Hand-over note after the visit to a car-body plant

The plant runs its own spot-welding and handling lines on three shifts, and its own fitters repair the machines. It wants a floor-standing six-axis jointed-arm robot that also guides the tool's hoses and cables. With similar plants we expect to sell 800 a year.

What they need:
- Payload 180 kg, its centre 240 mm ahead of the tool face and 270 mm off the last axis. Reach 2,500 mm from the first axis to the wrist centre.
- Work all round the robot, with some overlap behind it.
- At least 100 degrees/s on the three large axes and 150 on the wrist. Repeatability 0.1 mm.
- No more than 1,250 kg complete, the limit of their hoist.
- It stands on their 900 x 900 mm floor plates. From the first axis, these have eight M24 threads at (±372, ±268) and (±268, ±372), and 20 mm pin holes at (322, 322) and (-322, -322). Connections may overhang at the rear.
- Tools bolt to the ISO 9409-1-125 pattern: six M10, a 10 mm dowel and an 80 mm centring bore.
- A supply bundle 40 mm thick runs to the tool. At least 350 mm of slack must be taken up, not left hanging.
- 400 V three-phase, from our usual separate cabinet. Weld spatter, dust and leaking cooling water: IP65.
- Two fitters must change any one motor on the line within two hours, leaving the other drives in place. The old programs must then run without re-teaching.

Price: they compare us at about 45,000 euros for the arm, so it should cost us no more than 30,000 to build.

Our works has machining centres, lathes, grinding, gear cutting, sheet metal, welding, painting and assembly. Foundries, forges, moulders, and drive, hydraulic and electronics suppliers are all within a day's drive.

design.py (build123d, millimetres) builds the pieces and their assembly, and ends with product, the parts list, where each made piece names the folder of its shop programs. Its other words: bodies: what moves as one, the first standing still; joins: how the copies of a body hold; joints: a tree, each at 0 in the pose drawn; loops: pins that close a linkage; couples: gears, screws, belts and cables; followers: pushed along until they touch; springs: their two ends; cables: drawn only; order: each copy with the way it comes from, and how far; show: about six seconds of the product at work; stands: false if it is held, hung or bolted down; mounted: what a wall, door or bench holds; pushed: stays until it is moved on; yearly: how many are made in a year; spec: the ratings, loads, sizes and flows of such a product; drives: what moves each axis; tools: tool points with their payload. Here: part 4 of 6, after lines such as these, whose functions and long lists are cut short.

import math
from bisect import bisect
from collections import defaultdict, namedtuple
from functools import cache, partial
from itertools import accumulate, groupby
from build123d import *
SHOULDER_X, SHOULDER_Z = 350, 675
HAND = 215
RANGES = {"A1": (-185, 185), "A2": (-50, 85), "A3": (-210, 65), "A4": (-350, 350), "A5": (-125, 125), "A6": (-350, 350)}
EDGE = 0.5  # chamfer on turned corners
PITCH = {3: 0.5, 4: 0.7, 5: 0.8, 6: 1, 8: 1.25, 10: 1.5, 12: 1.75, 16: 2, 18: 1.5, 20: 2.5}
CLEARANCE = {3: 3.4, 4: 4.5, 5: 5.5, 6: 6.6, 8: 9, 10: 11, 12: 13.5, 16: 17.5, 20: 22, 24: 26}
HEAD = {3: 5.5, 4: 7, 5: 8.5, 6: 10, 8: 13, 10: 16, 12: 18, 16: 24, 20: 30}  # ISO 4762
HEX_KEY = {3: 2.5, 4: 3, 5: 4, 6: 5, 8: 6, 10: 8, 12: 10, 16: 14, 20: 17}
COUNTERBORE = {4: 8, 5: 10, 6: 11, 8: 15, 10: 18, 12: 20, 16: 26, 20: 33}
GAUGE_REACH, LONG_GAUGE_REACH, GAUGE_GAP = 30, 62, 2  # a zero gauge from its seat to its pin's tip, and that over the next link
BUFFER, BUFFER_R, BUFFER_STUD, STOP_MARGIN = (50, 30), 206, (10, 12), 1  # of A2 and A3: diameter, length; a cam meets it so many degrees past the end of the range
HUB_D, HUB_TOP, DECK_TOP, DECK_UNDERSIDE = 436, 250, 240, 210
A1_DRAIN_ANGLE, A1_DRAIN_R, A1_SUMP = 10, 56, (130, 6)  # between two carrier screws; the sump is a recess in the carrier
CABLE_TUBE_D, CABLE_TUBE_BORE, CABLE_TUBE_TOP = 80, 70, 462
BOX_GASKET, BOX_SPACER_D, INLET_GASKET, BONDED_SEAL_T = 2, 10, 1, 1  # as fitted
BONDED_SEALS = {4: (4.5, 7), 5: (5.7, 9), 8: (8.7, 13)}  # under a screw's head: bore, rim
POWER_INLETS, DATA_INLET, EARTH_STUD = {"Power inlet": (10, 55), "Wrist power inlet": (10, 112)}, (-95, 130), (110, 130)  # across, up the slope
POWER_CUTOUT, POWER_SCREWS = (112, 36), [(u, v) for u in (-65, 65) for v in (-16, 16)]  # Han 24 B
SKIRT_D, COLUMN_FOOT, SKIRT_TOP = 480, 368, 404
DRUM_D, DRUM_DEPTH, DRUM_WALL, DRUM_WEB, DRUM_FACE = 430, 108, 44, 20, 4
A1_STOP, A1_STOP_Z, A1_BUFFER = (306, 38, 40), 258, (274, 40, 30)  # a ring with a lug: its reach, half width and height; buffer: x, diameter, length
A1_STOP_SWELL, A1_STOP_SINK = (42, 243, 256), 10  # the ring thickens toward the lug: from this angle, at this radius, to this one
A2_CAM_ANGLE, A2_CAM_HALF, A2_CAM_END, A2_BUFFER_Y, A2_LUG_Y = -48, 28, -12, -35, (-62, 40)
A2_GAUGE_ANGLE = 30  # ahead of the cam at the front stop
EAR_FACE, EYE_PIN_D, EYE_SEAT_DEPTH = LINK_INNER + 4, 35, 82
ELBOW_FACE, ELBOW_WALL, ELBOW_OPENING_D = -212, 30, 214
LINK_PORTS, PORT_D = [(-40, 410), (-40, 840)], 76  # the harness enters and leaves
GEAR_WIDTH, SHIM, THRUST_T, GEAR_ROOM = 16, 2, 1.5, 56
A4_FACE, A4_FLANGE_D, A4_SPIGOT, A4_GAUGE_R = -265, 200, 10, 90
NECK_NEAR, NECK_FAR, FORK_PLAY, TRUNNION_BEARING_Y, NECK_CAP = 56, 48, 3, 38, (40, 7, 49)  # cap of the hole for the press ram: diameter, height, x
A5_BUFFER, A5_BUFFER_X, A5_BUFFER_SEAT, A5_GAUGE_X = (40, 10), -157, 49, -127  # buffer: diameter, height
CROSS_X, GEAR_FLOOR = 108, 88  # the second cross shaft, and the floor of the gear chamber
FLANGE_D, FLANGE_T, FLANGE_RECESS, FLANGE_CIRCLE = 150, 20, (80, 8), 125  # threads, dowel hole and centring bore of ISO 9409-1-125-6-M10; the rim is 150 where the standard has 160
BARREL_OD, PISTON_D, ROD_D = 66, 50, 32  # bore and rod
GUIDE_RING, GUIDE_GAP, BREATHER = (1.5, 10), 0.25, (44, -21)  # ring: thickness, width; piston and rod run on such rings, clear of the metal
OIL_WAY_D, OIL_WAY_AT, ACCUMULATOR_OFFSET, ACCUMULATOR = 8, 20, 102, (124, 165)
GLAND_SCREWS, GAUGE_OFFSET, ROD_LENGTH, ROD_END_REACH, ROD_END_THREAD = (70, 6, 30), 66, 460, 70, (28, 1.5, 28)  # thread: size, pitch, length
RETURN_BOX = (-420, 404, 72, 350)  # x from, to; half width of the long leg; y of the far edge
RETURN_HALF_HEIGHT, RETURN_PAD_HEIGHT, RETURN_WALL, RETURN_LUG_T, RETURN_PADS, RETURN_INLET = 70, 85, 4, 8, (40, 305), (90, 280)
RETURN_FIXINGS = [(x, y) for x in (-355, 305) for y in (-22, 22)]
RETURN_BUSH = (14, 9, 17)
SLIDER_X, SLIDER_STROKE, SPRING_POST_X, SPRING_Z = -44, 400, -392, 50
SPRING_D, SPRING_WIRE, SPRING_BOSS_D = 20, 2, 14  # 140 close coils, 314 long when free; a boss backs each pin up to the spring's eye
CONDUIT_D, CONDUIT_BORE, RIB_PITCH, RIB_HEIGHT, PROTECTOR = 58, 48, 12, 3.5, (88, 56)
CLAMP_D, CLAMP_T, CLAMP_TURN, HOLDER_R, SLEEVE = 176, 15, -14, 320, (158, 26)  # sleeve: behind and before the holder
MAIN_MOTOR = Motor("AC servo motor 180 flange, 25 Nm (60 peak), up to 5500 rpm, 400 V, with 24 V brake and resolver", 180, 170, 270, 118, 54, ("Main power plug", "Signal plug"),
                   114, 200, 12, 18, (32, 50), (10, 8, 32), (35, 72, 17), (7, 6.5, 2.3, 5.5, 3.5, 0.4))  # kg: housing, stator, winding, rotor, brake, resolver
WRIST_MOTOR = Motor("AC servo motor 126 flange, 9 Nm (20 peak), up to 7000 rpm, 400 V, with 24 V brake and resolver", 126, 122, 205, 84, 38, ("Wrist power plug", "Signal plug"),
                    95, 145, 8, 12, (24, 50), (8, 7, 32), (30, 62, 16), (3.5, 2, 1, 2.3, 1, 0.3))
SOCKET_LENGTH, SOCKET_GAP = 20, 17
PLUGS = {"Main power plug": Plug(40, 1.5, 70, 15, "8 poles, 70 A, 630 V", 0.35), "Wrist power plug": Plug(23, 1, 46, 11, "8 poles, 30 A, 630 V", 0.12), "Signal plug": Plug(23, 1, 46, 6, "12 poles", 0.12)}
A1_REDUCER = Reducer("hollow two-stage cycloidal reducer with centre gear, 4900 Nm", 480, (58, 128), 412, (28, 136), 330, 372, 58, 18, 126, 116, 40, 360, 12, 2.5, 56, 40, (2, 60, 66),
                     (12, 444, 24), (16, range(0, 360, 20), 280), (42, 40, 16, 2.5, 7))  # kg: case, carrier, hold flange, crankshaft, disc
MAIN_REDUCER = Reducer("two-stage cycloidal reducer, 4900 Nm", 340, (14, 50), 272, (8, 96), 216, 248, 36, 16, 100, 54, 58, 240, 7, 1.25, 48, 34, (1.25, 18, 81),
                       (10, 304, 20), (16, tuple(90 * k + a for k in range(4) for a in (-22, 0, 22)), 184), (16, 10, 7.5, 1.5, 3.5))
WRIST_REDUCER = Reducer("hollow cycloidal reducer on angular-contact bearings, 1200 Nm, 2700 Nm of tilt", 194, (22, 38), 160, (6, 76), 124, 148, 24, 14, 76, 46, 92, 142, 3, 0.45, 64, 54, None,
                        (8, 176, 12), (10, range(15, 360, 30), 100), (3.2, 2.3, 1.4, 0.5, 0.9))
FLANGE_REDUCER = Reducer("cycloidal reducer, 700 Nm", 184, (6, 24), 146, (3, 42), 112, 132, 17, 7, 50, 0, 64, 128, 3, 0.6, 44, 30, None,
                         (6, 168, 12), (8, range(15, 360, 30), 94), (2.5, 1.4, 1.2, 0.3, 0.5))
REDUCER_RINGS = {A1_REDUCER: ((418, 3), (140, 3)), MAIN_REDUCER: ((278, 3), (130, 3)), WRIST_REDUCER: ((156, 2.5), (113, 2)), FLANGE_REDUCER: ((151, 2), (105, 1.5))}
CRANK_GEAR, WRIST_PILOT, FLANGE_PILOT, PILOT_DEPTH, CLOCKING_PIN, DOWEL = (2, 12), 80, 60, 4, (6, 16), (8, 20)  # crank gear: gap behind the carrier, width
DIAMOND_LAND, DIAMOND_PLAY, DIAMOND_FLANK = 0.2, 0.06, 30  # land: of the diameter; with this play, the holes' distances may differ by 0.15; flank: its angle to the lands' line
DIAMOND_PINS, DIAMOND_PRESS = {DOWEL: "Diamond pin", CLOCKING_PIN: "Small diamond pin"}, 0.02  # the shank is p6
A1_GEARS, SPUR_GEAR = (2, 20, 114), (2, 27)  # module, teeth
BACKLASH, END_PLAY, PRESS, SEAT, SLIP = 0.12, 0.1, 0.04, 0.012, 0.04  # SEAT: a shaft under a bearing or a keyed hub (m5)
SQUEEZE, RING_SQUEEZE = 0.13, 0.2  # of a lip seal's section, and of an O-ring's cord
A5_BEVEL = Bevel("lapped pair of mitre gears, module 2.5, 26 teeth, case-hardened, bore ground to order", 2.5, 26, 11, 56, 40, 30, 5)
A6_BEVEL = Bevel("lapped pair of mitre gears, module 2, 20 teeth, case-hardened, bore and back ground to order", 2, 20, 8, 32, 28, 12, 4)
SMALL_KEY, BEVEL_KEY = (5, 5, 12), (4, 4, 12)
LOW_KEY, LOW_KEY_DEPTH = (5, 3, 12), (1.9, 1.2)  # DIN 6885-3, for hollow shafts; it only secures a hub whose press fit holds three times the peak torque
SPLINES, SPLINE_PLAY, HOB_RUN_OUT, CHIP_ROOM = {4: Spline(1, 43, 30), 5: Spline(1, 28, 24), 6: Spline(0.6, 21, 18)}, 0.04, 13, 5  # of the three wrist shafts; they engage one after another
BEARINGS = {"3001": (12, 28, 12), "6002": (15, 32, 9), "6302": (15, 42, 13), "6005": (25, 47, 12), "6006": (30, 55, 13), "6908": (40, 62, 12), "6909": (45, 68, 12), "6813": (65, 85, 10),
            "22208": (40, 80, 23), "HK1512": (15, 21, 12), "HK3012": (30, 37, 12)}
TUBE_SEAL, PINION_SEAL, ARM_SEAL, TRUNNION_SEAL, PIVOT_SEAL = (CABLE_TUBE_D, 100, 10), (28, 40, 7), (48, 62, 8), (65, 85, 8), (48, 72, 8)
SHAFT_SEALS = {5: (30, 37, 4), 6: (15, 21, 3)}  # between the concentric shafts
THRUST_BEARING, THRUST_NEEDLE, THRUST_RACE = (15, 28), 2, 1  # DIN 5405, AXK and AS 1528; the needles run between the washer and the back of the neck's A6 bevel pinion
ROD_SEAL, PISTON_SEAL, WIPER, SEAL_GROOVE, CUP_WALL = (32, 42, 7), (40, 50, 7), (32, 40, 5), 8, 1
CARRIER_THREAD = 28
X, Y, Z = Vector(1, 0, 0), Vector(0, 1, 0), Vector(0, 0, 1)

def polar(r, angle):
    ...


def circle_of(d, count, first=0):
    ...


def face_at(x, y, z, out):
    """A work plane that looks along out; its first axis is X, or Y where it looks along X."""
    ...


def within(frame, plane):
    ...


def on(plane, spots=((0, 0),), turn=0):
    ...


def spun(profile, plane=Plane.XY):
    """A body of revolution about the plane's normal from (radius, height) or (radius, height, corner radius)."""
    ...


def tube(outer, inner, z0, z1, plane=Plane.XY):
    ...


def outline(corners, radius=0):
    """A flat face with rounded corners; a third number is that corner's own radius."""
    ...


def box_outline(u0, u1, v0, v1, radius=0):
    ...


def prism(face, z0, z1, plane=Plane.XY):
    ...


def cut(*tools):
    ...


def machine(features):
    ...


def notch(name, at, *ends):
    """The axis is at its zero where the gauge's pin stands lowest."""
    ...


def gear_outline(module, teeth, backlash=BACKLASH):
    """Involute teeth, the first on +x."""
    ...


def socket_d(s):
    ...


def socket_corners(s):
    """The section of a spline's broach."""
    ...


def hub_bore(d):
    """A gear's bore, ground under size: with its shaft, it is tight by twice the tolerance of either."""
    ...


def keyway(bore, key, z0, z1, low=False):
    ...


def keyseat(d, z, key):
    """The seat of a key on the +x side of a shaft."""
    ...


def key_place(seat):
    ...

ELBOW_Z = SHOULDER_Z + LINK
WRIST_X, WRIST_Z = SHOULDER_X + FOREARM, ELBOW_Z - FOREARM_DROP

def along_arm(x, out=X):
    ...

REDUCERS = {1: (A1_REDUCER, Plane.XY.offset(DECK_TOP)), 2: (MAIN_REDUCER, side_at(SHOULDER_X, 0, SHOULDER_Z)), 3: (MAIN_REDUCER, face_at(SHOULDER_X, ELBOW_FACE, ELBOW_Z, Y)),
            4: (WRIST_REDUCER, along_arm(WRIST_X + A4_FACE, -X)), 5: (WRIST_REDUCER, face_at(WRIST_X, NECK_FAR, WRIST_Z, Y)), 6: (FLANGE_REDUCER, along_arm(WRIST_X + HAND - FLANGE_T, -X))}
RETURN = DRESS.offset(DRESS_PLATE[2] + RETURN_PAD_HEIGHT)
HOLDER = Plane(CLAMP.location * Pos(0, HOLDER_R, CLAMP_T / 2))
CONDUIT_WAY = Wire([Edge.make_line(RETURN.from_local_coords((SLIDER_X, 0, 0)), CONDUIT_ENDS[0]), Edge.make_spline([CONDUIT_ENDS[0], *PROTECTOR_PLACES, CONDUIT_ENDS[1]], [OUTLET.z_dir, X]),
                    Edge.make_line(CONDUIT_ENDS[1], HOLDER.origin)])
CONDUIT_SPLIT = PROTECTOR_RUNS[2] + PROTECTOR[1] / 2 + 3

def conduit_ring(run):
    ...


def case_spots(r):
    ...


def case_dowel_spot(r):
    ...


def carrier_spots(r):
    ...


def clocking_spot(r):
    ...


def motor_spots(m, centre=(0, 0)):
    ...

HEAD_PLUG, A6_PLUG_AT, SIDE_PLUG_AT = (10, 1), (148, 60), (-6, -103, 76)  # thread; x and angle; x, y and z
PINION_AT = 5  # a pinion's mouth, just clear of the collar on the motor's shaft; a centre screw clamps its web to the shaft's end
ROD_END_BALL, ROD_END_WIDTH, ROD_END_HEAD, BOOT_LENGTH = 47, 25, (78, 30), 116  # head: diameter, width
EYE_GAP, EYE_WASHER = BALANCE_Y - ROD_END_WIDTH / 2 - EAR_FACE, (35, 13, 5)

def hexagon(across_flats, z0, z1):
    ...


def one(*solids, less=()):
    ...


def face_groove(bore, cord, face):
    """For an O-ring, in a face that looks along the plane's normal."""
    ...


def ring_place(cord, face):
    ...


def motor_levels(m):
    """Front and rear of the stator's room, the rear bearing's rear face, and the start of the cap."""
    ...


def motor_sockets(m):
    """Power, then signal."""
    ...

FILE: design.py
MOTOR_SEAL_AT, MOTOR_SHAFT_THREAD = -4, 24


def motor_seal(m):
    return m.bearing[0], m.bearing[0] + 17, 7


def motor_ring(m):
    return m.pilot + 4, 2.5

def motor_keyseat(m):
    return keyseat(m.shaft[0], PINION_AT + 6 + m.key[2] / 2, m.key)


def make_motor_housing(m):
    front, rear, shield, cap = motor_levels(m)
    room, seat, shaft = m.body / 2 - 9, m.bearing[1] / 2, m.bearing[0] / 2 + 0.3
    half, corner = m.body / 2, (m.circle / 2 - HEAD[m.screw] / 2 - 3) * math.sqrt(2) - m.body / 2
    octagon = [p for k in range(4) for p in (tuple(Vector(half, v).rotate(Axis.Z, 90 * k))[:2] for v in (-corner, corner))]
    with BuildPart() as part:
        add(prism(box_outline(-m.flange / 2, m.flange / 2, -m.flange / 2, m.flange / 2, 12), -m.flange_t, 0))
        add(tube(m.pilot, 0, 0, PILOT_DEPTH))
        # the body, with seams at the end shield, the brake and the rear cover, and the heads of its tie screws
        for z0, z1 in ((cap, cap + 11), (cap + 13, shield - 5), (shield - 3, front - 9), (front - 7, -m.flange_t)):
            add(prism(outline(octagon, 6), z0, z1))
        add(prism(outline([(0.98 * u, 0.98 * v) for u, v in octagon], 6), cap, -m.flange_t))
        add(prism(box_outline(-m.cap / 2, m.cap / 2, -m.cap / 2, m.cap / 2, 8), -m.length, cap))
        with Locations(Plane.XY.offset(cap)), GridLocations(1.6 * corner, half + m.cap / 2, 2, 2) as ties:
            Cylinder(HEAD[5] / 2, 5, align=(Align.CENTER, Align.CENTER, Align.MAX))
        cut(*[tie * hexagon(HEX_KEY[5], -5, -2) for tie in ties.locations])
        add([tube(PLUGS[plug].d, 0, -1, SOCKET_LENGTH, socket) for plug, socket in zip(m.plugs, motor_sockets(m))])
        cut(spun([(0, 5), (motor_seal(m)[1] / 2, 5), (motor_seal(m)[1] / 2, MOTOR_SEAL_AT), (shaft, MOTOR_SEAL_AT), (shaft, -10), (seat, -10), (seat, front), (room, front), (room, rear), (seat, rear), (seat, shield - 4), (room - 6, shield - 4),
                  (room - 6, cap + 4), (m.cap / 2 - 10, cap + 4), (m.cap / 2 - 10, 5 - m.length), (0, 5 - m.length)]))
        cut(*[Pos(*spot) * tube(CLEARANCE[m.screw], 0, -m.flange_t, 0) for spot in motor_spots(m)], face_groove(*motor_ring(m), Plane.XY))
    return part.part


def stator_slots(m, z0, z1):
    slot = prism(box_outline(0.28 * m.body, 0.37 * m.body, -0.04 * m.body, 0.04 * m.body), z0, z1)
    return [Rot(0, 0, 30 * k) * slot for k in range(12)]


def make_motor_stator(m):
    front, rear, _, _ = motor_levels(m)
    return one(tube(m.body - 18, m.body / 2, rear + 16, front - 16), less=stator_slots(m, rear, front))


def make_motor_winding(m):
    front, rear, _, _ = motor_levels(m)
    return one(*stator_slots(m, rear + 15, front - 15), *[tube(0.78 * m.body, 0.54 * m.body, z, z + 12) for z in (rear + 4, front - 16)])


def make_motor_rotor(m):
    """Shaft, magnet drum, brake disc and resolver rotor."""
    front, rear, shield, cap = motor_levels(m)
    (d, length), r, drum, disc = m.shaft, m.bearing[0] / 2, m.body / 4 - 0.8, m.body / 2 - 22
    with BuildPart() as part:
        add(spun([(0, length), (d / 2 - EDGE, length), (d / 2, length - EDGE), (d / 2, PINION_AT - EDGE), (r, PINION_AT - EDGE), (r, front + 4), (r + 3, front + 4), (r + 3, front - 16), (drum, front - 16),
                  (drum, rear + 16), (r + 3, rear + 16), (r + 3, rear), (r, rear), (r, shield - 10), (disc, shield - 10), (disc, shield - 14), (12, shield - 14), (12, cap - 8), (18, cap - 8),
                  (18, cap - 26), (0, cap - 26)]))
        machine([motor_keyseat(m)])
        cut(tube(8, 0, length - MOTOR_SHAFT_THREAD, length))
    return part.part


def make_motor_brake(m):
    _, _, shield, cap = motor_levels(m)
    r, disc = m.body / 2 - 15, m.body / 2 - 21
    return one(spun([(28, shield - 6), (r, shield - 6), (r, cap + 4), (20, cap + 4), (20, shield - 14.2), (disc, shield - 14.2), (disc, shield - 9.8), (28, shield - 9.8)]))


def make_motor_resolver(m):
    cap = motor_levels(m)[3]
    return one(tube(m.cap - 20, 37, cap - 26, cap - 8))


@cache
def make_motor_plug(p):
    """With its coupling nut over the socket and its gland on the lead."""
    r, lead = p.d / 2, p.lead / 2 - 0.2
    return one(spun([(r, 8), (1.2 * r, 8), (1.2 * r, 30), (r, 32), (r, p.length), (lead + 3.5, p.length + 8), (lead, p.length + 8), (lead, 24), (0, 24), (0, SOCKET_LENGTH), (r, SOCKET_LENGTH)]))


# ================================================================ cycloidal reducers (origin: the output face, z into the reducer)
def disc_levels(r):
    """Where the two discs and the hold flange begin."""
    return [r.face + 0.5 + k * (r.disc + 0.5) for k in range(3)]


def crank_spots(r):
    return circle_of(r.gears[0] * (r.gears[1] + r.gears[2]), 3) if r.gears else [(0, 0)]


def main_bearing(r):
    return r.carrier_d, r.ring_d, r.disc


def main_bearing_places(r):
    return [Pos(0, 0, r.face - r.disc), Pos(0, 0, disc_levels(r)[2])]


def main_seal(r):
    return r.carrier_d, r.ring_d, min(r.face - r.disc - r.body[0] - 0.5, 10)


def posts(r, z0, z1, play=0):
    """The carrier's posts, which pass through the discs."""
    if not r.gears:
        return [Pos(*spot) * tube(2 * r.carrier_screws[0] + 2 * play, 0, z0, z1) for spot in carrier_spots(r)]
    radius = crank_spots(r)[0][0]
    swing = 55 - 2 * math.degrees(math.asin((r.cam_d / 2 + r.throw) / radius))
    with BuildSketch(mode=Mode.PRIVATE) as post:
        SlotArc(Edge.make_three_point_arc(*[polar(radius, 60 + k * swing) for k in (-1, 0, 1)]), r.cam_d - 6 + 2 * play)
    return [Rot(0, 0, 120 * k) * prism(post.sketch.face(), z0, z1) for k in range(3)]


def case_seat(r):
    """The plane on which the case's screws bear, looking at their heads."""
    if r in (WRIST_REDUCER,):
        return Plane.XY.offset(r.flange[1])
    return face_at(0, 0, r.flange[1] - {12: COLUMN_FOOT - A1_STOP_Z - A1_STOP_SINK, 10: 25, 6: 11}[r.case_screws[0]], -Z)


def carrier_seat(r):
    return Plane.XY.offset(r.length - 11)


OUTPUT_FACE = face_at(0, 0, 0, -Z)


def case_ring_place(r):
    """On the wrist reducer's spigot, and in the others' flange."""
    return Pos(0, 0, (r.body[0] + r.flange[0]) / 2) if r is WRIST_REDUCER else ring_place(REDUCER_RINGS[r][0][1], Plane.XY.offset(r.flange[1]))


CASE_DOWELS = {MAIN_REDUCER: DOWEL, FLANGE_REDUCER: CLOCKING_PIN}
CASE_NOTCHES = (A2_CAM_ANGLE - RANGES["A2"][0] + STOP_MARGIN + A2_GAUGE_ANGLE, 90)  # of the main reducer, for the gauges of A2 and A3


def make_reducer_case(r):
    """The case with its ring pins."""
    (f0, f1), (b0, b1), (first, _, last), size = r.flange, r.body, disc_levels(r), r.case_screws[0]
    big, body, ring, pins = r.flange_d / 2, r.body_d / 2, r.ring_d / 2, r.pin_circle / 2
    nose = [(body, b0), (body, f0)] * (b0 < f0)
    collar = [(body - 9, f1), (body - 9, b1)] if b1 > r.length else [(ring, b1)]
    with BuildPart() as part:
        add(spun([(ring, b0), *nose, (big - 1, f0), (big, f0 + 1), (big, f1 - 1), (big - 1, f1), (body, f1), (body, b1 - 1), (body - 1, b1), *collar[::-1], *[(ring, f1)] * (b1 > r.length),
                  (ring, last), (pins, last), (pins, r.face), (ring, r.face)]))
        add([Pos(*spot) * tube(r.pin_d, 0, first, last - 0.5) for spot in circle_of(r.pin_circle, r.pins)])
        cut(*[Pos(*spot) * tube(CLEARANCE[size], 0, f0, f1) for spot in case_spots(r)])
        if f0 < case_seat(r).origin.Z < f1:
            cut(*[Pos(*spot) * tube(COUNTERBORE[size], 0, f0, case_seat(r).origin.Z) for spot in case_spots(r)])
        if pin := CASE_DOWELS.get(r):
            cut(Pos(*case_dowel_spot(r)) * tube(pin[0] + SEAT, 0, f1 - pin[1] / 2 - 1, f1))
        bore, cord = REDUCER_RINGS[r][0]
        if r is WRIST_REDUCER:
            cut(case_ring_place(r) * tube(r.body_d + 2, bore + RING_SQUEEZE * cord / 2, -0.68 * cord, 0.68 * cord))
        else:
            cut(face_groove(bore, cord, Plane.XY.offset(f1)))
        if r is MAIN_REDUCER:
            machine([notch("zero", within(Rot(0, 0, angle), face_at(big, 0, (f0 + f1) / 2, X)), (0, -8), (0, 8)) for angle in CASE_NOTCHES])
        if r is FLANGE_REDUCER:
            machine([notch("A6 zero", face_at(0, 0, f0, -Z), (FLANGE_D / 2 + 3, 0), (big, 0))])
    return part.part


def make_reducer_carrier(r):
    last, size = disc_levels(r)[2], r.carrier_screws[0]
    with BuildPart() as part:
        add(spun([(0, 0), (r.carrier_d / 2 - 1, 0), (r.carrier_d / 2, 1), (r.carrier_d / 2, r.face), (0, r.face)]))
        add(posts(r, r.face, last))
        if r.gears:
            cut(tube(CABLE_TUBE_D + 4, 0, 0, r.face) + tube(A1_SUMP[0], 0, 0, A1_SUMP[1]) if r is A1_REDUCER else tube(r.bore, 0, 0, r.face))
            cut(*[Pos(*spot) * tube(size, 0, 0, CARRIER_THREAD) for spot in carrier_spots(r)])
        else:
            add(tube(WRIST_PILOT if r.bore else FLANGE_PILOT, 0, -PILOT_DEPTH, 0))
            cut(*[Pos(*spot) * tube(CLEARANCE[size], 0, 0, last) for spot in carrier_spots(r)], *[tube(r.journal_d - 2, 0, -PILOT_DEPTH, r.face)] * bool(r.bore))
            cut(Pos(*clocking_spot(r)) * tube(CLOCKING_PIN[0] + SEAT, 0, 0, CLOCKING_PIN[1] / 2 + 1))
        cut(*[Pos(*spot) * tube(r.journal_d + SLIP, 0, crank_foot(r) - END_PLAY, r.face) for spot in crank_spots(r)], face_groove(*REDUCER_RINGS[r][1], OUTPUT_FACE))
    return part.part


def make_hold_flange(r):
    last, size = disc_levels(r)[2], r.carrier_screws[0]
    with BuildPart() as part:
        add(tube(r.carrier_d, r.bore if r.gears else 0, last, r.length))
        cut(*[Pos(*spot) * tube(r.journal_d + SLIP, 0, last, r.length) for spot in crank_spots(r)])
        if not r.gears:
            for d, z in ((CLEARANCE[size], last), (HEAD[size] + 1, carrier_seat(r).origin.Z)):
                cut(*[Pos(*spot) * tube(d, 0, z, r.length) for spot in carrier_spots(r)])
    return part.part


def crank_foot(r):
    return r.face - r.disc


def make_crankshaft(r):
    """The shaft with its two cams and their rollers; a gear, a bore or a stub drives it."""
    first, second, last = disc_levels(r)
    with BuildPart() as part:
        add(tube(r.journal_d, 0, crank_foot(r), r.length))
        add([Pos(side * r.throw, 0) * tube(r.cam_d, 0, z, z + r.disc) for side, z in ((1, first), (-1, second))])
        if r.gears:
            gap, width = CRANK_GEAR
            add(tube(r.journal_d - 8, 0, r.length, r.length + gap))
            add(prism(gear_outline(r.gears[0], r.gears[2]), r.length + gap, r.length + gap + width))
        elif r.bore:
            s = SPLINES[4]
            cut(spun([(0, 0), (r.bore / 2, 0), (r.bore / 2, r.length - s.length), (socket_d(s) / 2, r.length - s.length), (socket_d(s) / 2, r.length - 1), (socket_d(s) / 2 + 1, r.length), (0, r.length)]))
            cut(prism(outline(socket_corners(s)), r.length - s.length, r.length))
        else:
            add([tube(18, 0, r.length, A6_STUB_SHOULDER), tube(A6_BEVEL.bore + SEAT, 0, r.length, A6_STUB_SHOULDER + 18)])
            machine([A6_STUB_KEY])
    return part.part


A6_STUB_SHOULDER = HAND - FLANGE_T - CROSS_X - A6_BEVEL.back
A6_STUB_KEY = keyseat(A6_BEVEL.bore, A6_STUB_SHOULDER + 8, BEVEL_KEY)


def make_cycloid_disc(r, side):
    """The front (1) or rear (-1) disc, about its own centre."""
    n, big, points = r.pins, r.pin_circle / 2, []
    for k in range(6 * (n - 1)):
        t = 2 * math.pi * k / (6 * (n - 1))
        pin = Vector(big * math.cos(t) - side * r.throw * math.cos(n * t), big * math.sin(t) - side * r.throw * math.sin(n * t))
        out = Vector(big * math.cos(t) - side * r.throw * n * math.cos(n * t), big * math.sin(t) - side * r.throw * n * math.sin(n * t)).normalized()
        points.append(pin - out * (r.pin_d / 2 + 0.15))
    lobes = [Edge.make_three_point_arc(*[points[(k + j) % len(points)] for j in range(3)]) for k in range(0, len(points), 2)]
    with BuildPart() as part:
        add(prism(Face(Wire(lobes)), 0, r.disc))
        cut(*posts(r, 0, r.disc, r.throw + 0.1), *[Pos(*spot) * tube(r.cam_d + SLIP, 0, 0, r.disc) for spot in crank_spots(r)])
        if r.gears:
            cut(tube(r.bore + 4, 0, 0, r.disc))
    return part.part


CENTRE_BEARING = (95, A1_REDUCER.bore, 13)
CENTRE_BEARING_PLACES = [Pos(0, 0, A1_REDUCER.length - k * 14) for k in (1, 2)]


def make_centre_gear():
    r, (gap, width) = A1_REDUCER, CRANK_GEAR
    top = r.length + gap + width
    return one(tube(CENTRE_BEARING[0], 0, r.length - 28, top + 3), prism(gear_outline(*r.gears[:2]), r.length + gap - 1, top + 1), prism(gear_outline(A1_GEARS[0], A1_GEARS[2]), top + 3, top + 19),
               less=[tube(CABLE_TUBE_D + 4, 0, 0, 200)])


def make_bevel_gear(b, half_pitches):
    """A mitre gear; its apex is the origin and its hub points to +z."""
    m, pitch, s = b.module, b.module * b.teeth / 2, math.sqrt(0.5)
    cone = pitch / s
    toe = 1 - b.width / cone
    tip, under = Vector(pitch + m * s, pitch - m * s), Vector(pitch - 2.2 * m * s, pitch + 2.2 * m * s)
    bore = hub_bore(b.bore)
    profile = [(bore / 2, under.Y * toe), *[(p.X * k, p.Y * k) for p, k in ((under, toe), (tip, toe), (tip, 1), (under, 1))], (b.hub_d / 2, under.Y), (b.hub_d / 2, b.back), (bore / 2, b.back)]

    def gap(k):
        halves = [(math.pi * m / 4 + BACKLASH + lean * m, rise * m) for lean, rise in ((0.72, 1.4), (0, 0), (-0.3, -1.2))]
        corners = [(-w, h) for w, h in halves] + halves[::-1]
        return Wire.make_polygon([Vector(pitch + h * s, w, pitch - h * s) * k for w, h in corners])

    tooth_gap = Solid.make_loft([gap(toe - 0.05), gap(1.05)], ruled=True)
    with BuildPart() as part:
        add(spun(profile))
        cut(*[Rot(0, 0, 180 * (2 * k + half_pitches) / b.teeth) * tooth_gap for k in range(b.teeth)])
        keyway(b.bore, b.key, 0, b.back, low=b == A5_BEVEL)
    return part.part


# ================================================================ bought parts of the counterbalance
def accumulator_shell(wall=0):
    (d, length), r = ACCUMULATOR, ACCUMULATOR[0] / 2 - wall
    with BuildPart() as part:
        with BuildSketch(Plane.XZ):
            with Locations((0, 18 + length / 2 - 6)):
                Ellipse(r, length / 2 - 6 - wall)
            split(bisect_by=Plane.YZ)
        revolve(axis=Axis.Z)
    return part.part


def make_accumulator():
    d, length = ACCUMULATOR
    seam = tube(d + 2, d - 8, 12 + length / 2 - 4, 12 + length / 2 + 4)
    return one(accumulator_shell(), seam, tube(18, 0, -12, 0), hexagon(32, 0, 24), tube(28, 0, length, length + 14), less=[accumulator_shell(5) - tube(d, d - 18, 14 + length / 2, 17 + length / 2), tube(8, 0, -12, 30)])


def make_diaphragm():
    middle = 12 + ACCUMULATOR[1] / 2
    r = ACCUMULATOR[0] / 2 - 5
    return one(spun([(0, middle - 50), (r - 14, middle - 44, 20), (r, middle - 2), (r, middle + 2), (r - 3, middle + 2), (r - 3, middle - 2), (r - 16, middle - 41, 17), (0, middle - 47)]))


def make_pressure_gauge():
    return one(tube(10, 0, -9, 0), hexagon(14, 0, 6), spun([(0, 6), (20, 6), (20, 24), (18, 24), (18, 22), (0, 22)]))


def make_filling_valve():
    return one(tube(10, 0, -9, 0), hexagon(17, 0, 7), tube(16, 0, 7, 18))


def rod_end_ball(play=0):
    return Solid.make_sphere(ROD_END_BALL / 2 + play)


def make_rod_end():
    """GIHR-K 35, about its ball's centre, with the shank toward -z and the bore along y; the screw in its slit lug locks the thread."""
    (d, _, length), (head, width) = ROD_END_THREAD, ROD_END_HEAD
    end, screw = -ROD_END_REACH, face_at(24, 0, 13 - ROD_END_REACH, Y)
    shank = [spun([(0, end), (20, end), (20, end + 30), (14, end + 40), (0, end + 40)]), prism(box_outline(0, 34, -11, 11, 2), end, end + 26)]
    slit = prism(box_outline(0, 35, -1, 1), end, end + 26) - tube(10, 0, -2, 2, screw)
    recesses = [tube(ROD_END_BALL + 3, 0, *sorted((side * 10, side * width)), Plane.XZ) for side in (1, -1)]
    return one(tube(head, 0, -width / 2, width / 2, Plane.XZ), *shank, tube(16, 0, 11, 21, screw), less=[rod_end_ball(0.03), *recesses, tube(d, 0, end, end + length + 1), slit])


def make_rod_end_ball():
    return one(rod_end_ball() & tube(60, EYE_PIN_D, -ROD_END_WIDTH / 2, ROD_END_WIDTH / 2, Plane.XZ))


def make_rod_boot():
    crest, root, wall, starts = 47, 20, 1.2, range(32, 104, 8)
    outside = [(r, z + dz) for z in starts for r, dz in ((crest, 0), (crest, 3), (root, 4.5), (root, 6.5))]
    inside = [(r - wall, z + dz) for z in starts for r, dz in ((crest, wall), (crest, 3 - wall), (root, 4.5 - wall), (root, 6.5 + wall))]
    return one(spun([(crest, 0), *outside[1:-1], (root, BOOT_LENGTH), (ROD_D / 2, BOOT_LENGTH), (ROD_D / 2, inside[-1][1]), *inside[::-1], (44, 18), (43, 16), (43, 0)]))


def make_boot_clamp(d):
    """A band with its crimped ear."""
    r = d / 2
    return one(tube(d + 1.4, d, 0, 9), prism(box_outline(r - 0.1, r + 5, -5, 5, 1), 0, 9), less=[prism(box_outline(r + 0.7, r + 4.2, -4.2, 4.2), 0, 9), tube(d, 0, 0, 9)])


def make_guide_ring(d):
    """Split, to go into its groove; d is its bore."""
    thick, width = GUIDE_RING
    return one(tube(d + 2 * thick - SLIP / 2, d + SLIP / 2, 0.1, width - 0.1), less=[prism(box_outline(0, d, -1, 1), 0, width)])


def make_wiper():
    """With its lip as moulded, standing out from its metal case."""
    r, big, height = WIPER[0] / 2, WIPER[1] / 2 + 0.05, WIPER[2]
    return one(spun([(r + 0.5, 0), (big, 0), (big, height), (r + 1.5, height), (r + 0.4, height + 2), (r - 0.5, height + 2), (r + 0.5, height - 2)]))


def make_breather():
    return one(tube(8, 0, -6, 0), hexagon(12, 0, 4), spun([(0, 4), (5, 4), (4, 12, 1), (0, 12)]), less=[tube(5, 0, -6, 4)])


def make_grease_nipple():
    return one(tube(8, 0, -5.5, 0), hexagon(9, 0, 3), spun([(0, 3), (2.4, 3), (2.4, 5.5), (3.25, 6.5), (3.25, 8), (1.5, 9.5), (0, 9.5)]))


# ================================================================ connectors
def make_power_inlet():
    w, h = POWER_CUTOUT
    holes = [Pos(*spot) * tube(CLEARANCE[4], 0, 0, 4) for spot in POWER_SCREWS]
    return one(prism(box_outline(-71, 71, -22, 22, 4), 0, 4), prism(box_outline(-59, 59, -21, 21, 4), 4, 28), prism(box_outline(1 - w / 2, w / 2 - 1, 1 - h / 2, h / 2 - 1), -22, 0),
               less=[prism(box_outline(-55, 55, -17, 17, 2), 12, 28), *holes])


def make_inlet_gasket():
    """The inlet's screws squeeze it by a fifth."""
    (w, h), t = POWER_CUTOUT, 1.25 * INLET_GASKET
    return one(prism(box_outline(-71, 71, -22, 22, 4), 0, t), less=[prism(box_outline(-w / 2, w / 2, -h / 2, h / 2), 0, t), *[Pos(*spot) * tube(CLEARANCE[4], 0, 0, t) for spot in POWER_SCREWS]])


def make_grommet(wall):
    """Lines a port in a wall that lies below z = 0; its insert, which grips and seals each lead, is drawn as one bore"""
    r, lip = PORT_D / 2, PORT_D / 2 + 3
    return one(spun([(27, 6), (r, 6), (lip + 3, 3), (lip + 3, 0), (r, 0), (r, -wall), (lip, -wall), (r - 2, -wall - 5), (27, -wall - 5)]))


def make_data_inlet():
    return one(tube(20, 0, -14, 0), hexagon(25, 0, 4), tube(PLUGS["Signal plug"].d, 0, 4, 24), less=[tube(18, 0, 12, 24)])


# ================================================================ dress pack (origin: the middle of the return box's long leg)
def return_outline(inset=0):
    x0, x1, half, far = RETURN_BOX
    x, y = RETURN_INLET
    near = 2 * y - far
    return outline([(x0 + inset, inset - half), (x1 - inset, inset - half), (x1 - inset, half - inset), (-130 - inset, half - inset, 60 + inset), (-130 - inset, near + inset, 60 + inset),
                    (x - inset, near + inset), (x - inset, far - inset), (x0 + inset, far - inset, 190 - inset)])


def return_body(inset=0):
    with BuildPart() as part:
        extrude(return_outline(inset), RETURN_HALF_HEIGHT - inset, dir=Z)
        top = part.faces().sort_by(Axis.Z)[-1].edges()
        chamfer([e for e in top if not (e.geom_type == GeomType.LINE and abs(e.tangent_at().Y) > 0.99 and e.center().X > 0)], 30 - 0.6 * inset)
    return part.part


def return_lugs(out=0):
    """The middles of the lugs on the shells' seam, or places so far outside them."""
    _, x1, half, far = RETURN_BOX
    return [(x, y + math.copysign(out, y)) for x, y in ((-358, -half), (RETURN_PADS[0], -half), (x1 - 22, -half), (RETURN_PADS[0], half), (x1 - 22, half), (-150, far), (50, far))]


@cache
def return_shell():
    """The upper half, with its pads, ribbed lugs, slider rail and spring post."""
    x0, x1, half, far = RETURN_BOX
    high, wall = RETURN_PAD_HEIGHT, RETURN_WALL
    with BuildPart() as part:
        add(return_body())
        add(prism(box_outline(x0, x0 + 78, -half, half + 30, 4), 0, high))
        add([prism(outline([(x - 34, 36), (x + 34, 36), (x + 18, high), (x - 18, high)]), -half, half, Plane.XZ) for x in RETURN_PADS])
        add([prism(box_outline(x0 + 70, x1 - 10, y - 3, y + 3), 50, high - 6) for y in (-36, 36)])
        add([prism(box_outline(x - 22, x + 22, y - 11, y + 11, 3), 0, RETURN_LUG_T) for x, y in return_lugs()])
        add([prism(outline([(y, 0), (y + math.copysign(10, y), RETURN_LUG_T), (y - math.copysign(2, y), 34)]), x + u - 1.5, x + u + 1.5, Plane.YZ) for x, y in return_lugs() for u in (-14, 14)])
        add(prism(box_outline(x0 - 9, x0 + 2, -50, -10, 3), 0, 4))
        cut(return_body(wall))
        add([prism(box_outline(SLIDER_X - 8, x1 - wall, *sorted((side * (half - wall), side * (half - wall - 8)))), 10.2, 14) for side in (1, -1)])
        add([prism(box_outline(SLIDER_X - 8, SLIDER_X, *sorted((side * (half - wall), side * (half - wall - 8)))), 0, 14) for side in (1, -1)])
        add([Pos(SPRING_POST_X + 14, 0) * tube(d, 0, z, RETURN_HALF_HEIGHT) for d, z in ((8, SPRING_Z - 8), (SPRING_BOSS_D, SPRING_Z + 2))])
        cut(tube(76, 0, x1 - 10, x1 + 10, Plane.YZ), tube(76, 0, -10, 10, face_at(*RETURN_INLET, 0, X)))
    return part.part


RETURN_SCREWS = return_lugs(5.5)


def make_upper_shell():
    spare = [Pos(*spot) * tube(CLEARANCE[8], 0, RETURN_HALF_HEIGHT, RETURN_PAD_HEIGHT) for spot in RETURN_FIXINGS]  # for mounting it the other way up
    return one(return_shell(), less=[Pos(*spot) * tube(CLEARANCE[4], 0, 0, RETURN_LUG_T) for spot in RETURN_SCREWS] + spare)


def make_lower_shell():
    bushes = [Pos(*spot) * tube(4, 0, -RETURN_LUG_T, 0) for spot in RETURN_SCREWS]
    return one(return_shell().mirror(Plane.XY), less=bushes + [Pos(*spot) * tube(RETURN_BUSH[0], 0, -RETURN_PAD_HEIGHT, -40) for spot in RETURN_FIXINGS])


def box_neck(r):
    """The profile of a neck that lies in the shells' wall, with a collar behind it."""
    return [(r, -2 * RETURN_WALL), (43, -2 * RETURN_WALL), (43, -RETURN_WALL), (38, -RETURN_WALL), (38, 0)]


def catch(z):
    """The profile of a rib that lies in a groove of the conduit."""
    r = CONDUIT_D / 2
    return [(r, z + 2), (r - 3, z + 1), (r - 3, z - 1), (r, z - 2)]


def make_box_outlet():
    """The trumpet that leads the conduit out."""
    return one(spun([*box_neck(32), (70, 0), (70, 26), (62, 28), (62, 40), (80, 46), (80, 56), (70, 58), (44, 40, 20), (32, 14)]))


def make_box_inlet():
    return one(spun([*box_neck(30), (52, 0), (52, 18), (42, 22), (42, 40), (30, 40)]))


def make_slider():
    half = RETURN_BOX[2] - RETURN_WALL - 0.2
    pins = [Pos(14, 0) * tube(d, 0, *sorted((side * 38, side * z))) for side in (1, -1) for d, z in ((8, SPRING_Z + 6), (SPRING_BOSS_D, SPRING_Z - 2))]
    return one(tube(82, 0, 0, 40, Plane.YZ), prism(box_outline(0, 40, -half, half), -10, 10), *pins,
               less=[Plane.YZ.location * spun([(0, 0), (0, 40), (CONDUIT_D / 2, 40), *catch(RIB_PITCH * 5 / 8), (CONDUIT_D / 2, 0)])])


SPRING_SPAN = SLIDER_X - SPRING_POST_X


def make_return_spring():
    """A tension spring with an eye at each end, along x."""
    r, eyes = SPRING_D / 2, [Pos(x, 0) * tube(13, 8.2, -1.2, 1.2) for x in (0, SPRING_SPAN)]
    legs = [prism(outline([(x, 4.4), (x + reach, r - SPRING_WIRE), (x + reach, r), (x, 6.4)]), -1.2, 1.2) for x, reach in ((0, 17), (SPRING_SPAN, -17))]
    return one(tube(SPRING_D, SPRING_D - 2 * SPRING_WIRE, 16, SPRING_SPAN - 16, Plane.YZ), *eyes, *legs)


def conduit(start, end, home):
    """A length of corrugated conduit along its way, about the plane home."""
    ribs = round((end - start) / RIB_PITCH)
    rings = [Plane(home.location.inverse() * conduit_ring(start + (end - start) * k / (4 * ribs)).location) for k in range(4 * ribs + 1)]
    outside = Solid.make_loft([Wire.make_circle(CONDUIT_D / 2 - RIB_HEIGHT * (k % 4 > 1), ring) for k, ring in enumerate(rings)], ruled=True)
    bore = [rings[0].offset(-1), *rings[4:-1:4], rings[-1].offset(1)]
    return one(outside, less=[Solid.make_loft([Wire.make_circle(CONDUIT_BORE / 2, ring) for ring in bore], ruled=True)])


def make_conduit():
    """The conduit bends, and is drawn in two lengths: this one goes with the slider"""
    return conduit(0, CONDUIT_SPLIT, RETURN)


def make_conduit_end():
    """This one goes with the tool flange"""
    return conduit(CONDUIT_SPLIT, CONDUIT_WAY.length, HOLDER)


def make_protector():
    (d, length), r = PROTECTOR, CONDUIT_D / 2
    return one(spun([(r, -4), (r + 2, -length / 2), (d / 2 - 8, -length / 2), (d / 2, -length / 4, 8), (d / 2, length / 4, 8), (d / 2 - 8, length / 2), (r + 2, length / 2), (r, 4)]))


STEM_D, STEM_TOP, STEM_BOLT, SOCKET_HALF = 22, HOLDER_R - 62, HOLDER_R - 76, 26
CLAMP_SCREW = face_at(CLAMP_D / 2 + 7, 16, CLAMP_T / 2, Y)


def make_flange_clamp():
    """The split ring on the tool flange, with its stem along +y."""
    r = CLAMP_D / 2
    lug = prism(outline([(-52, 66), (52, 66), (15, 160), (-15, 160)]), 0, CLAMP_T)
    ears = prism(box_outline(r - 6, r + 14, -16, 16, 3), 0, CLAMP_T)
    stem = tube(STEM_D, 0, 150, STEM_TOP, face_at(0, 0, CLAMP_T / 2, Y))
    screw = [tube(6, 0, -32, -17, CLAMP_SCREW), tube(CLEARANCE[6], 0, -15, 0, CLAMP_SCREW), tube(COUNTERBORE[6], 0, 0, 30, CLAMP_SCREW)]
    return one(tube(CLAMP_D, 0, 0, CLAMP_T), lug, ears, stem, less=[tube(FLANGE_D, 0, 0, CLAMP_T), prism(box_outline(0, r + 20, -1, 1), 0, CLAMP_T), *screw,
                                                                     tube(CLEARANCE[6], 0, -20, 20, face_at(0, STEM_BOLT, CLAMP_T / 2, X))])


def make_conduit_holder():
    """The hinged ring that grips the ball sleeve, with its socket for the stem toward -y."""
    socket = prism(box_outline(-SOCKET_HALF, SOCKET_HALF, STEM_TOP - HOLDER_R - 26, -48, 6), -18, 18)
    latches = [prism(box_outline(*u, *v, 4), -34, 14) for u, v in (((-74, -54), (-16, 16)), ((54, 78), (-26, 12)), ((-12, 12), (54, 70)))]
    return one(tube(124, 0, -44, 18), socket, *latches, less=[tube(100, 0, -44, 18), tube(STEM_D, 0, -100, STEM_TOP - HOLDER_R, face_at(0, 0, 0, Y)),
                                                                  tube(CLEARANCE[6], 0, -30, 30, face_at(0, STEM_BOLT - HOLDER_R, 0, X))])


def make_ball_sleeve():
    r = CONDUIT_D / 2
    return one(spun([(r, -SLEEVE[0]), (44, -SLEEVE[0]), (52, -146, 6), (52, -104), (56, -102), (56, -88), (52, -86), (54, -52), (54, -44), (50, -44), (50, 18), (54, 18), (54, 21), (42, SLEEVE[1]),
                     (CONDUIT_BORE / 2, SLEEVE[1]), (CONDUIT_BORE / 2, 0), (r, 0), *catch(-RIB_PITCH * 3 / 8)]))


# ================================================================ the pieces
ORANGE, GRAPHITE, MOTOR_GREY, BLACK_PLASTIC = "#f4691e paint", "#38383a paint", "#23303a paint", "#3c3c3e plastic"
PIECES = {}


def made(material, finish, *names):
    PIECES.update({name: {"folder": name.lower().replace(" ", "_"), "material": material, "finish": finish} for name in names})


def bought(name, what, material="steel", finish=None, kg=None, threads=()):
    PIECES[name] = {"bought": what, "material": material, "finish": finish or material}
    if kg:
        PIECES[name]["grams"] = round(1000 * kg)
    if threads:
        PIECES[name]["threads"] = list(threads)
    return name


def thread(d, plane, z0, z1, spot=(0, 0), male=False, pitch=None):
    return {"male": male, "d": d, "pitch": pitch or PITCH[d], "from": plane.from_local_coords((*spot, z0)), "to": plane.from_local_coords((*spot, z1))}


def stud(d, length, pitch=None):
    return [thread(d, Plane.XY, 0, -length, male=True, pitch=pitch)]


made("ductile iron", GRAPHITE, "Base frame")
made("ductile iron", ORANGE, "Column", "Link arm", "Neck", "Head")
made("aluminium A356", ORANGE, "Arm", "Motor plate", "Wrist housing", "Side cover", "Drum cover")  # aged to T6 by the foundry
made("aluminium 6061-T6", "aluminium", "Bulkhead")
made("case-hardening steel 16MnCr5", "steel", *[f"A{axis} pinion" for axis in range(1, 7)], "A4 gear", "A5 gear", "A6 gear", "Spur gear", "Idler")
made("case-hardening steel 16MnCr5", "steel", "Middle shaft", "Inner shaft", "Wrist shaft")  # needles run on them
made("alloy steel 42CrMo4", "steel", "Outer shaft", "Wrist tube", "A5 stub", "Cross shaft", "Idler pin", "Gear washer")  # all 42CrMo4 comes quenched and tempered
made("alloy steel 42CrMo4", "blackened steel", "Pivot pin", "Eye pin", "Trailing stop")
made("alloy steel 42CrMo4", ORANGE, "Tool flange", "A1 stop")
made("alloy steel 42CrMo4", "chrome", "Piston rod")
made("steel C45", "steel", "Trunnion", "Cartridge")
made("ductile iron", "steel", "Piston")
made("ductile iron", "blackened steel", "Gland")
made("steel C45", "blackened steel", "Pivot spacer", "Eye spacer")
made("steel C45", "chrome", "Cable tube")  # hard and rustproof under its seal
made("steel C45", ORANGE, "A4 flange")
made("structural steel S355", GRAPHITE, "Rear eye", "Cylinder barrel", "Manifold", "Tower plate")
made("mild steel S235", GRAPHITE, "Connection box", "Box frame", "Connector plate", "Column bracket", "Arm bracket")
made("mild steel S235", "zinc steel", "Dress plate")
made("ABS", "#f4691e plastic", "Joint cover")
made("FR4", "green", "Resolver board")

MOTOR_NAMES = {MAIN_MOTOR: "Main motor", WRIST_MOTOR: "Wrist motor"}
for motor, name in MOTOR_NAMES.items():
    kg = iter(motor.kg)
    bought(f"{name} housing", motor.name, "aluminium", MOTOR_GREY, next(kg),
           [thread(PLUGS[plug].d, socket, SOCKET_LENGTH, 8, male=True, pitch=PLUGS[plug].pitch) for plug, socket in zip(motor.plugs, motor_sockets(motor))])
    bought(f"{name} stator", motor.name, kg=next(kg))
    bought(f"{name} winding", motor.name, "copper", kg=next(kg))
    bought(f"{name} rotor", motor.name, kg=next(kg), threads=[thread(8, Plane.XY, motor.shaft[1], motor.shaft[1] - MOTOR_SHAFT_THREAD)])
    bought(f"{name} brake", motor.name, kg=next(kg))
    bought(f"{name} resolver", motor.name, kg=next(kg))
    bought(f"{name} inner ring", motor.name)
    bought(f"{name} outer ring", motor.name)
    for part in ("seal", "O-ring"):
        bought(f"{name} {part}", motor.name, "rubber FKM", "black rubber")

REDUCER_NAMES = {1: "A1 reducer", 2: "Main reducer", 3: "Main reducer", 4: "Wrist reducer", 5: "Wrist reducer", 6: "A6 reducer"}
for axis in (1, 2, 4, 6):
    reducer, name = REDUCERS[axis][0], REDUCER_NAMES[axis]
    case, carrier, hold, crank, disc = reducer.kg
    bought(f"{name} case", reducer.name, "steel", ORANGE, case)
    bought(f"{name} carrier", reducer.name, "steel", "blackened steel", carrier, [thread(16, Plane.XY, 0, CARRIER_THREAD, spot) for spot in carrier_spots(reducer) if reducer.gears])
    for part, kg in (("hold flange", hold), ("crankshaft", crank), ("front disc", disc), ("rear disc", disc), ("inner ring", None), ("outer ring", None)):
        bought(f"{name} {part}", reducer.name, kg=kg)
    for part in ("seal", "case O-ring", "carrier O-ring"):
        bought(f"{name} {part}", reducer.name, "rubber FKM", "black rubber")
bought("Centre gear", A1_REDUCER.name, kg=5.4)
bought("Centre inner ring", A1_REDUCER.name)
bought("Centre outer ring", A1_REDUCER.name)
for name, bevel in (("A5", A5_BEVEL), ("A6", A6_BEVEL)):
    bought(f"{name} bevel pinion", bevel.name)
    bought(f"{name} bevel wheel", bevel.name)

BEARING_KINDS = {"3001": "double-row angular ball bearing", "22208": "greased spherical roller bearing",
                 "HK1512": "DIN 618 needle bearing, open cup,", "HK3012": "DIN 618 needle bearing, open cup,"}

for size, (d, outer, width) in BEARINGS.items():
    for ring in ("inner", "outer"):
        bought(f"Bearing {size} {ring}", f"{BEARING_KINDS.get(size, 'deep-groove ball bearing')} {size}, {d} x {outer} x {width}")
bought("Thrust needles", "DIN 5405 axial needle cage AXK1528, {} x {} x {}".format(*THRUST_BEARING, THRUST_NEEDLE))
bought("Thrust race", "DIN 5405 hardened axial washer AS1528, {} x {} x {}".format(*THRUST_BEARING, THRUST_RACE))

for name, plug in PLUGS.items():
    bought(name, f"M{plug.d} keyed circular plug, {plug.poles}, IP67, for a lead of {plug.lead} mm", "zinc", MOTOR_GREY, plug.kg, [thread(plug.d, Plane.XY, 8, SOCKET_LENGTH, pitch=plug.pitch)])
bought("Box gasket", "self-adhesive closed-cell EPDM foam tape 22 x 3", "foam", "black rubber")
bought("Box spacer", f"spacer ring 5.3 x {BOX_SPACER_D} x {BOX_GASKET}", "aluminium")
bought("Box grommet", "split cable entry grommet 76 mm for 2 mm sheet", "rubber EPDM", "black rubber")
bought("Bracket grommet", "split cable entry grommet 76 mm for 4 mm sheet", "rubber EPDM", "black rubber")
bought("Port grommet", "split cable entry grommet 76 mm for a 12 mm wall", "rubber EPDM", "black rubber")
bought("Oil plug", "screw plug DIN 908 M18x1.5 with sealing ring", finish=ORANGE, threads=stud(18, 10.5))
bought("Taper plug", "magnetic taper plug DIN 906 M18x1.5, with thread sealant", finish="blackened steel", threads=stud(18, 10))
bought("Head plug", "taper plug DIN 906 M10x1, with thread sealant", finish=ORANGE, threads=stud(HEAD_PLUG[0], 8, HEAD_PLUG[1]))
bought("Manifold plug", "screw plug DIN 908 M10x1 with sealing ring", finish=GRAPHITE, threads=stud(10, 6.5, 1))
for name, reach in (("Zero gauge", GAUGE_REACH), ("Long zero gauge", LONG_GAUGE_REACH)):
    bought(name, f"mastering gauge cartridge M8 with sprung pin and cap, {reach} to the tip", finish=ORANGE, threads=stud(8, 10))
bought("A5 buffer", "polyurethane stop buffer {} x {}, M8 stud".format(*A5_BUFFER), "polyurethane", ORANGE, 0.03, stud(8, 8))
for name, size in (("A1 buffer", A1_BUFFER[1:]), ("Stop buffer", BUFFER)):
    bought(name, "polyurethane stop buffer {} x {}, M10 stud".format(*size), "polyurethane", ORANGE, 0.08, stud(*BUFFER_STUD))
ACCUMULATOR_NAME, ROD_END_NAME = "diaphragm accumulator 0.9 l, 300 bar, nitrogen, M18x1.5, with sealing ring and burst disc", "hydraulic rod end GIHR-K 35, bore 35, M28x1.5, maintenance-free, with clamping screw"
bought("Accumulator", ACCUMULATOR_NAME, finish=GRAPHITE, kg=3, threads=stud(18, 12))
bought("Diaphragm", ACCUMULATOR_NAME, "rubber NBR", "black rubber")
bought("Pressure gauge", "pressure gauge 40 mm, 400 bar, M10x1 at the back, with sealing ring", finish=GRAPHITE, kg=0.1, threads=stud(10, 9, 1))
bought("Filling valve", "non-return filling valve M10x1, 400 bar, with sealing ring and cap", finish=GRAPHITE, threads=stud(10, 9, 1))
bought("Rod end", ROD_END_NAME, finish=GRAPHITE, threads=[thread(ROD_END_THREAD[0], Plane.XY, -ROD_END_REACH, ROD_END_THREAD[2] + 1 - ROD_END_REACH, pitch=ROD_END_THREAD[1])])
bought("Rod end ball", ROD_END_NAME)
bought("Rod boot", f"rod bellows 32 / 88, {BOOT_LENGTH} closed and 480 open", "rubber CR", "black rubber")
bought("Boot clamp", "one-ear hose clamp 94 x 9", "stainless steel 304", GRAPHITE)
bought("Nose clamp", "one-ear hose clamp 40 x 9", "stainless steel 304", GRAPHITE)
for name, d in (("Rod guide ring", ROD_D), ("Piston guide ring", PISTON_D - 2 * GUIDE_RING[0])):
    PIECES[bought(name, "split guide ring {:g} x {} x {}, bronze-filled PTFE".format(d, *GUIDE_RING), "PTFE", "brown plastic")]["flexible"] = True
bought("Wiper", "rod wiper seal {} x {} x {}, metal-cased".format(*WIPER), "rubber NBR", "black rubber")
bought("Breather", "sintered bronze breather filter M8x1", "bronze", threads=stud(8, 6, 1))
bought("Grease nipple", "grease nipple DIN 71412 A M8x1", finish="zinc steel", threads=stud(8, 5.5, 1))
for name, size in (("Rod seal", ROD_SEAL), ("Piston seal", PISTON_SEAL)):
    bought(name, "hydraulic rod seal {} x {} x {}, polyurethane u-cup, 400 bar".format(*size), "polyurethane rubber 93 Shore A", "black rubber")
for name, size in (("Gland O-ring", "45x3"), ("Piston O-ring", "32x2"), ("Bulkhead O-ring", "195x3"), ("Neck O-ring", "75x3"), ("Trunnion O-ring", "65x3")):
    bought(name, f"ORING {size}", "rubber NBR", "black rubber")
bought("End cap", "bore end cap 80 x 10", "rubber NBR", "#38383a plastic")
bought("Neck cap", "bore end cap {} x {}".format(*NECK_CAP), "rubber NBR", "black rubber")
for name, amps in zip(POWER_INLETS, (70, 40)):
    bought(name, f"coded heavy-duty bulkhead connector size 24 B, 3 x 3 poles {amps} A and 6 brake poles, 690 V", "aluminium", "zinc steel", 0.5)
bought("Inlet gasket", "flange gasket for a bulkhead connector size 24 B", "rubber NBR", "black rubber")
bought("Data inlet", "M23 keyed panel socket with flange seal, IP67, 17 poles, M20x1.5", "zinc", "zinc steel", 0.08, stud(20, 14, 1.5))
bought("Data inlet nut", "lock nut M20x1.5", "brass", "zinc steel", threads=[thread(20, Plane.XY, 0, 4, pitch=1.5)])
PIECES.update({"Standoff": {"bought": "STANDOFF M3x8"}, "Board screw": {"bought": "ISO7045 M3x6"},
               "Nut M4": {"bought": "ISO4032 M4"}, "Nut M8": {"bought": "ISO4032 M8"}, "Lock nut M6": {"bought": "ISO7040 M6"}, "Dowel": {"bought": "ISO2338 {}x{}".format(*DOWEL)}})
for (size, pin_length), name in DIAMOND_PINS.items():
    bought(name, f"diamond locating pin {size} x {pin_length}, hardened and ground, shank {size} p6, head {size - DIAMOND_PLAY:g} with lands of {DIAMOND_LAND * size:g}")
bought("Eye washer", "hardened washer DIN 6340, {1} x {0} x {2}".format(*EYE_WASHER), finish=ORANGE)
for size, (bore, rim) in BONDED_SEALS.items():
    bought(f"Bonded seal M{size}", f"bonded seal M{size}, {bore} x {rim} x {BONDED_SEAL_T}, nitrile", finish="zinc steel")

DRESS_PACK = "dress pack set: return box with 400 mm stroke and 100 N springs, size 48 conduit, protectors, ball sleeve and holder"
for name, kg in (("Lower shell", 1.7), ("Upper shell", 1.7), ("Box outlet", 0.4), ("Box inlet", 0.15), ("Slider", 0.15)):
    bought(name, DRESS_PACK, "PP", BLACK_PLASTIC, kg, [thread(4, Plane.XY, 0, -RETURN_LUG_T, spot) for spot in RETURN_SCREWS if name == "Lower shell"])
for name, kg in (("Protector", 0.15), ("Conduit holder", 0.4), ("Ball sleeve", 0.9)):
    bought(name, DRESS_PACK, "PA6", BLACK_PLASTIC, kg)
for name, kg in (("Conduit", 0.5), ("Conduit end", 0.2)):
    bought(name, DRESS_PACK, "PA12", "#222224 plastic", kg)
bought("Box bush", DRESS_PACK, "steel", "zinc steel")
bought("Return spring", DRESS_PACK, "spring steel", "steel", 0.2)
bought("Flange clamp", "flange clamp 150 mm with 22 mm stem", "aluminium", MOTOR_GREY, 0.7, [thread(6, CLAMP_SCREW, -17, -32)])

# ================================================================ assembly: each step sets its copies on their bodies
# Cap screws are class 12.9, set with thread locker, which also seals those that open into an oil room.
# The flat joints of the motor plate and the two wrist covers get flange sealant, which isn't drawn
PLACES, BODIES, JOINS, JOINTS, COUPLES, DRIVES = defaultdict(list), defaultdict(list, base=[]), [], [], [], []


def fit(piece, body, *places):
    """Sets copies of a piece on a body, and gives their names."""
    first = len(PLACES[piece]) + 1
    PLACES[piece] += [place.location if isinstance(place, Plane) else place for place in places]
    names = [f"{piece}-{first + k}" for k in range(len(places))]
    BODIES[body] += names
    return names


def put(copies, way=None, travel=0):
    return {"put": copies, "from": way, "travel": travel} if way else {"put": copies}


def put_round(copies, *path):
    return {"put": copies, "path": path}


def group(name, steps, way=None, travel=0):
    return [{"group": name, "steps": steps}, put([f"@{name}"], way, travel)]


def joined(copies, other, how="press"):
    JOINS.extend([copy, other, how] for copy in copies)
    return copies


def screws(d, length, body, plane, spots=((0, 0),), paint=None):
    name = f"{'Painted screw' if paint else 'Screw'} M{d}x{length}"
    PIECES[name] = {"bought": f"ISO4762 M{d}x{length}", **({"material": "steel", "finish": paint} if paint else {})}
    return put(fit(name, body, *on(plane, spots)), plane.z_dir, length + 2)


def sealed_screws(d, length, body, plane, spots=((0, 0),)):
    return [put(fit(f"Bonded seal M{d}", body, *on(plane, spots)), plane.z_dir, length), screws(d, length, body, plane.offset(BONDED_SEAL_T), spots)]


def screwed_in(piece, body, plane, spots=((0, 0),), travel=34):
    return put(fit(piece, body, *on(plane, spots)), plane.z_dir, travel)


def key(size, body, place):
    return fit(bought("Key {}x{}x{}".format(*size), "{}parallel key DIN6885{} A {} x {} x {}".format(*(("low ", "-3") if size == LOW_KEY else ("", "")), *size)), body, place)


def keyed(seat, shaft, body, size=SMALL_KEY, then=None):
    """Lays a key in the seat of the shaft that lies on that plane; then: its way out of a chamber."""
    copy = key(size, body, shaft.location * key_place(seat))
    return put_round(copy, shaft.x_dir * 4, then) if then else put(copy, shaft.x_dir, 10)


def shim(d, outer, body, plane, way=-X, travel=90):
    return put(fit(bought(f"Shim {d}x{outer}", f"shim ring DIN 988 {d} x {outer} x {SHIM}"), body, plane), way, travel)


def dowelled(body, face, spot, piece):
    """Presses a dowel half-way into the face."""
    return put(joined(fit("Dowel", body, *on(face.offset(-DOWEL[1] / 2), [spot])), piece), face.z_dir, 12)


def pinned(body, face, spot, piece, pin=CLOCKING_PIN, centre=(0, 0)):
    """Presses a diamond pin half-way into the face, with its lands across the line to the centre."""
    turn = math.degrees(math.atan2(spot[1] - centre[1], spot[0] - centre[0]))
    return put(joined(fit(DIAMOND_PINS[pin], body, *on(face.offset(-pin[1] / 2), [spot], turn)), piece), face.z_dir, 12)


def grooved(ring, body, plane, shape):
    """Sets an O-ring in the first groove of the turned piece that stands on the plane."""
    _, z, width = shape.grooves[0]
    return fit(ring, body, plane.offset(z + width / 2))


def thrust_washer(d, outer, body, plane):
    return fit(bought(f"Thrust washer {d}x{outer}", f"sintered bronze thrust washer {d} x {outer} x {THRUST_T}", "bronze"), body, plane)


def seal(size, body, plane, housing):
    kind = "G" if size in SHAFT_SEALS.values() else "A"
    rubber = "FKM" if size == PINION_SEAL else "NBR"  # that one runs at the motor's speed
    name = bought("Seal {}x{}x{}".format(*size), "rotary shaft seal {} x {} x {}, type {}, {}".format(*size, kind, rubber.lower()), f"rubber {rubber}", "black rubber")
    return joined(fit(name, body, plane), housing)


def circlip(standard, d, thickness, body, plane):
    name = bought(f"Circlip {d}", f"{'bore' if standard == 472 else 'shaft'} circlip DIN {standard} {d} x {thickness}", "spring steel", "blackened steel")
    PIECES[name]["flexible"] = True
    return fit(name, body, plane)


def bearing(size, plane, inner, outer):
    """Inner and outer are each a body, and the copy that the ring is pressed on or None."""
    copies = []
    for ring, (body, seat) in (("inner", inner), ("outer", outer)):
        copies += fit(f"Bearing {size} {ring}", body, plane)
        if seat:
            joined(copies[-1:], seat)
    return copies


def hinge_on(on_body, body, plane, name=None, **words):
    JOINTS.append({"name": name or body, "type": "hinge", "on": on_body, "moves": body, "at": plane.origin, "axis": plane.z_dir, **words})


def couple(follows, drive, ratio, *between, **words):
    COUPLES.append({"follows": follows, "drive": drive, "ratio": ratio, "between": between, **words})


LINKS = ["base", "column", "link", "arm", "neck", "head", "flange"]
AXES = [Plane.XY.offset(DECK_TOP), face_at(SHOULDER_X, -DRUM_FACE, SHOULDER_Z, Y), face_at(SHOULDER_X, ELBOW_FACE, ELBOW_Z, Y), along_arm(WRIST_X + A4_FACE),
        face_at(WRIST_X, 0, WRIST_Z, Y), along_arm(WRIST_X + HAND - FLANGE_T)]
for axis, plane in enumerate(AXES, 1):
    hinge_on(LINKS[axis - 1], LINKS[axis], plane, f"A{axis}", range=RANGES[f"A{axis}"])
# The links that hold each reducer's carrier and its case, and the way that the carrier turns in the case as the axis goes forward.
REDUCER_LINKS = {1: ("base", "column", -1), 2: ("column", "link", 1), 3: ("link", "arm", -1), 4: ("neck", "arm", -1), 5: ("neck", "head", -1), 6: ("flange", "head", -1)}
# Weight and payload ask up to 8,700 N m at A2; the counterbalance (175 to 232 bar, 20 to 27 kN) leaves at most 4,500 of that to the drive.
RATINGS = {1: (4900, 12000), 2: (4900, 12000), 3: (4900, 12000), 4: (1200, 3000), 5: (1200, 3000), 6: (700, 1700)}  # N m: rated, peak
CRANKS = {}
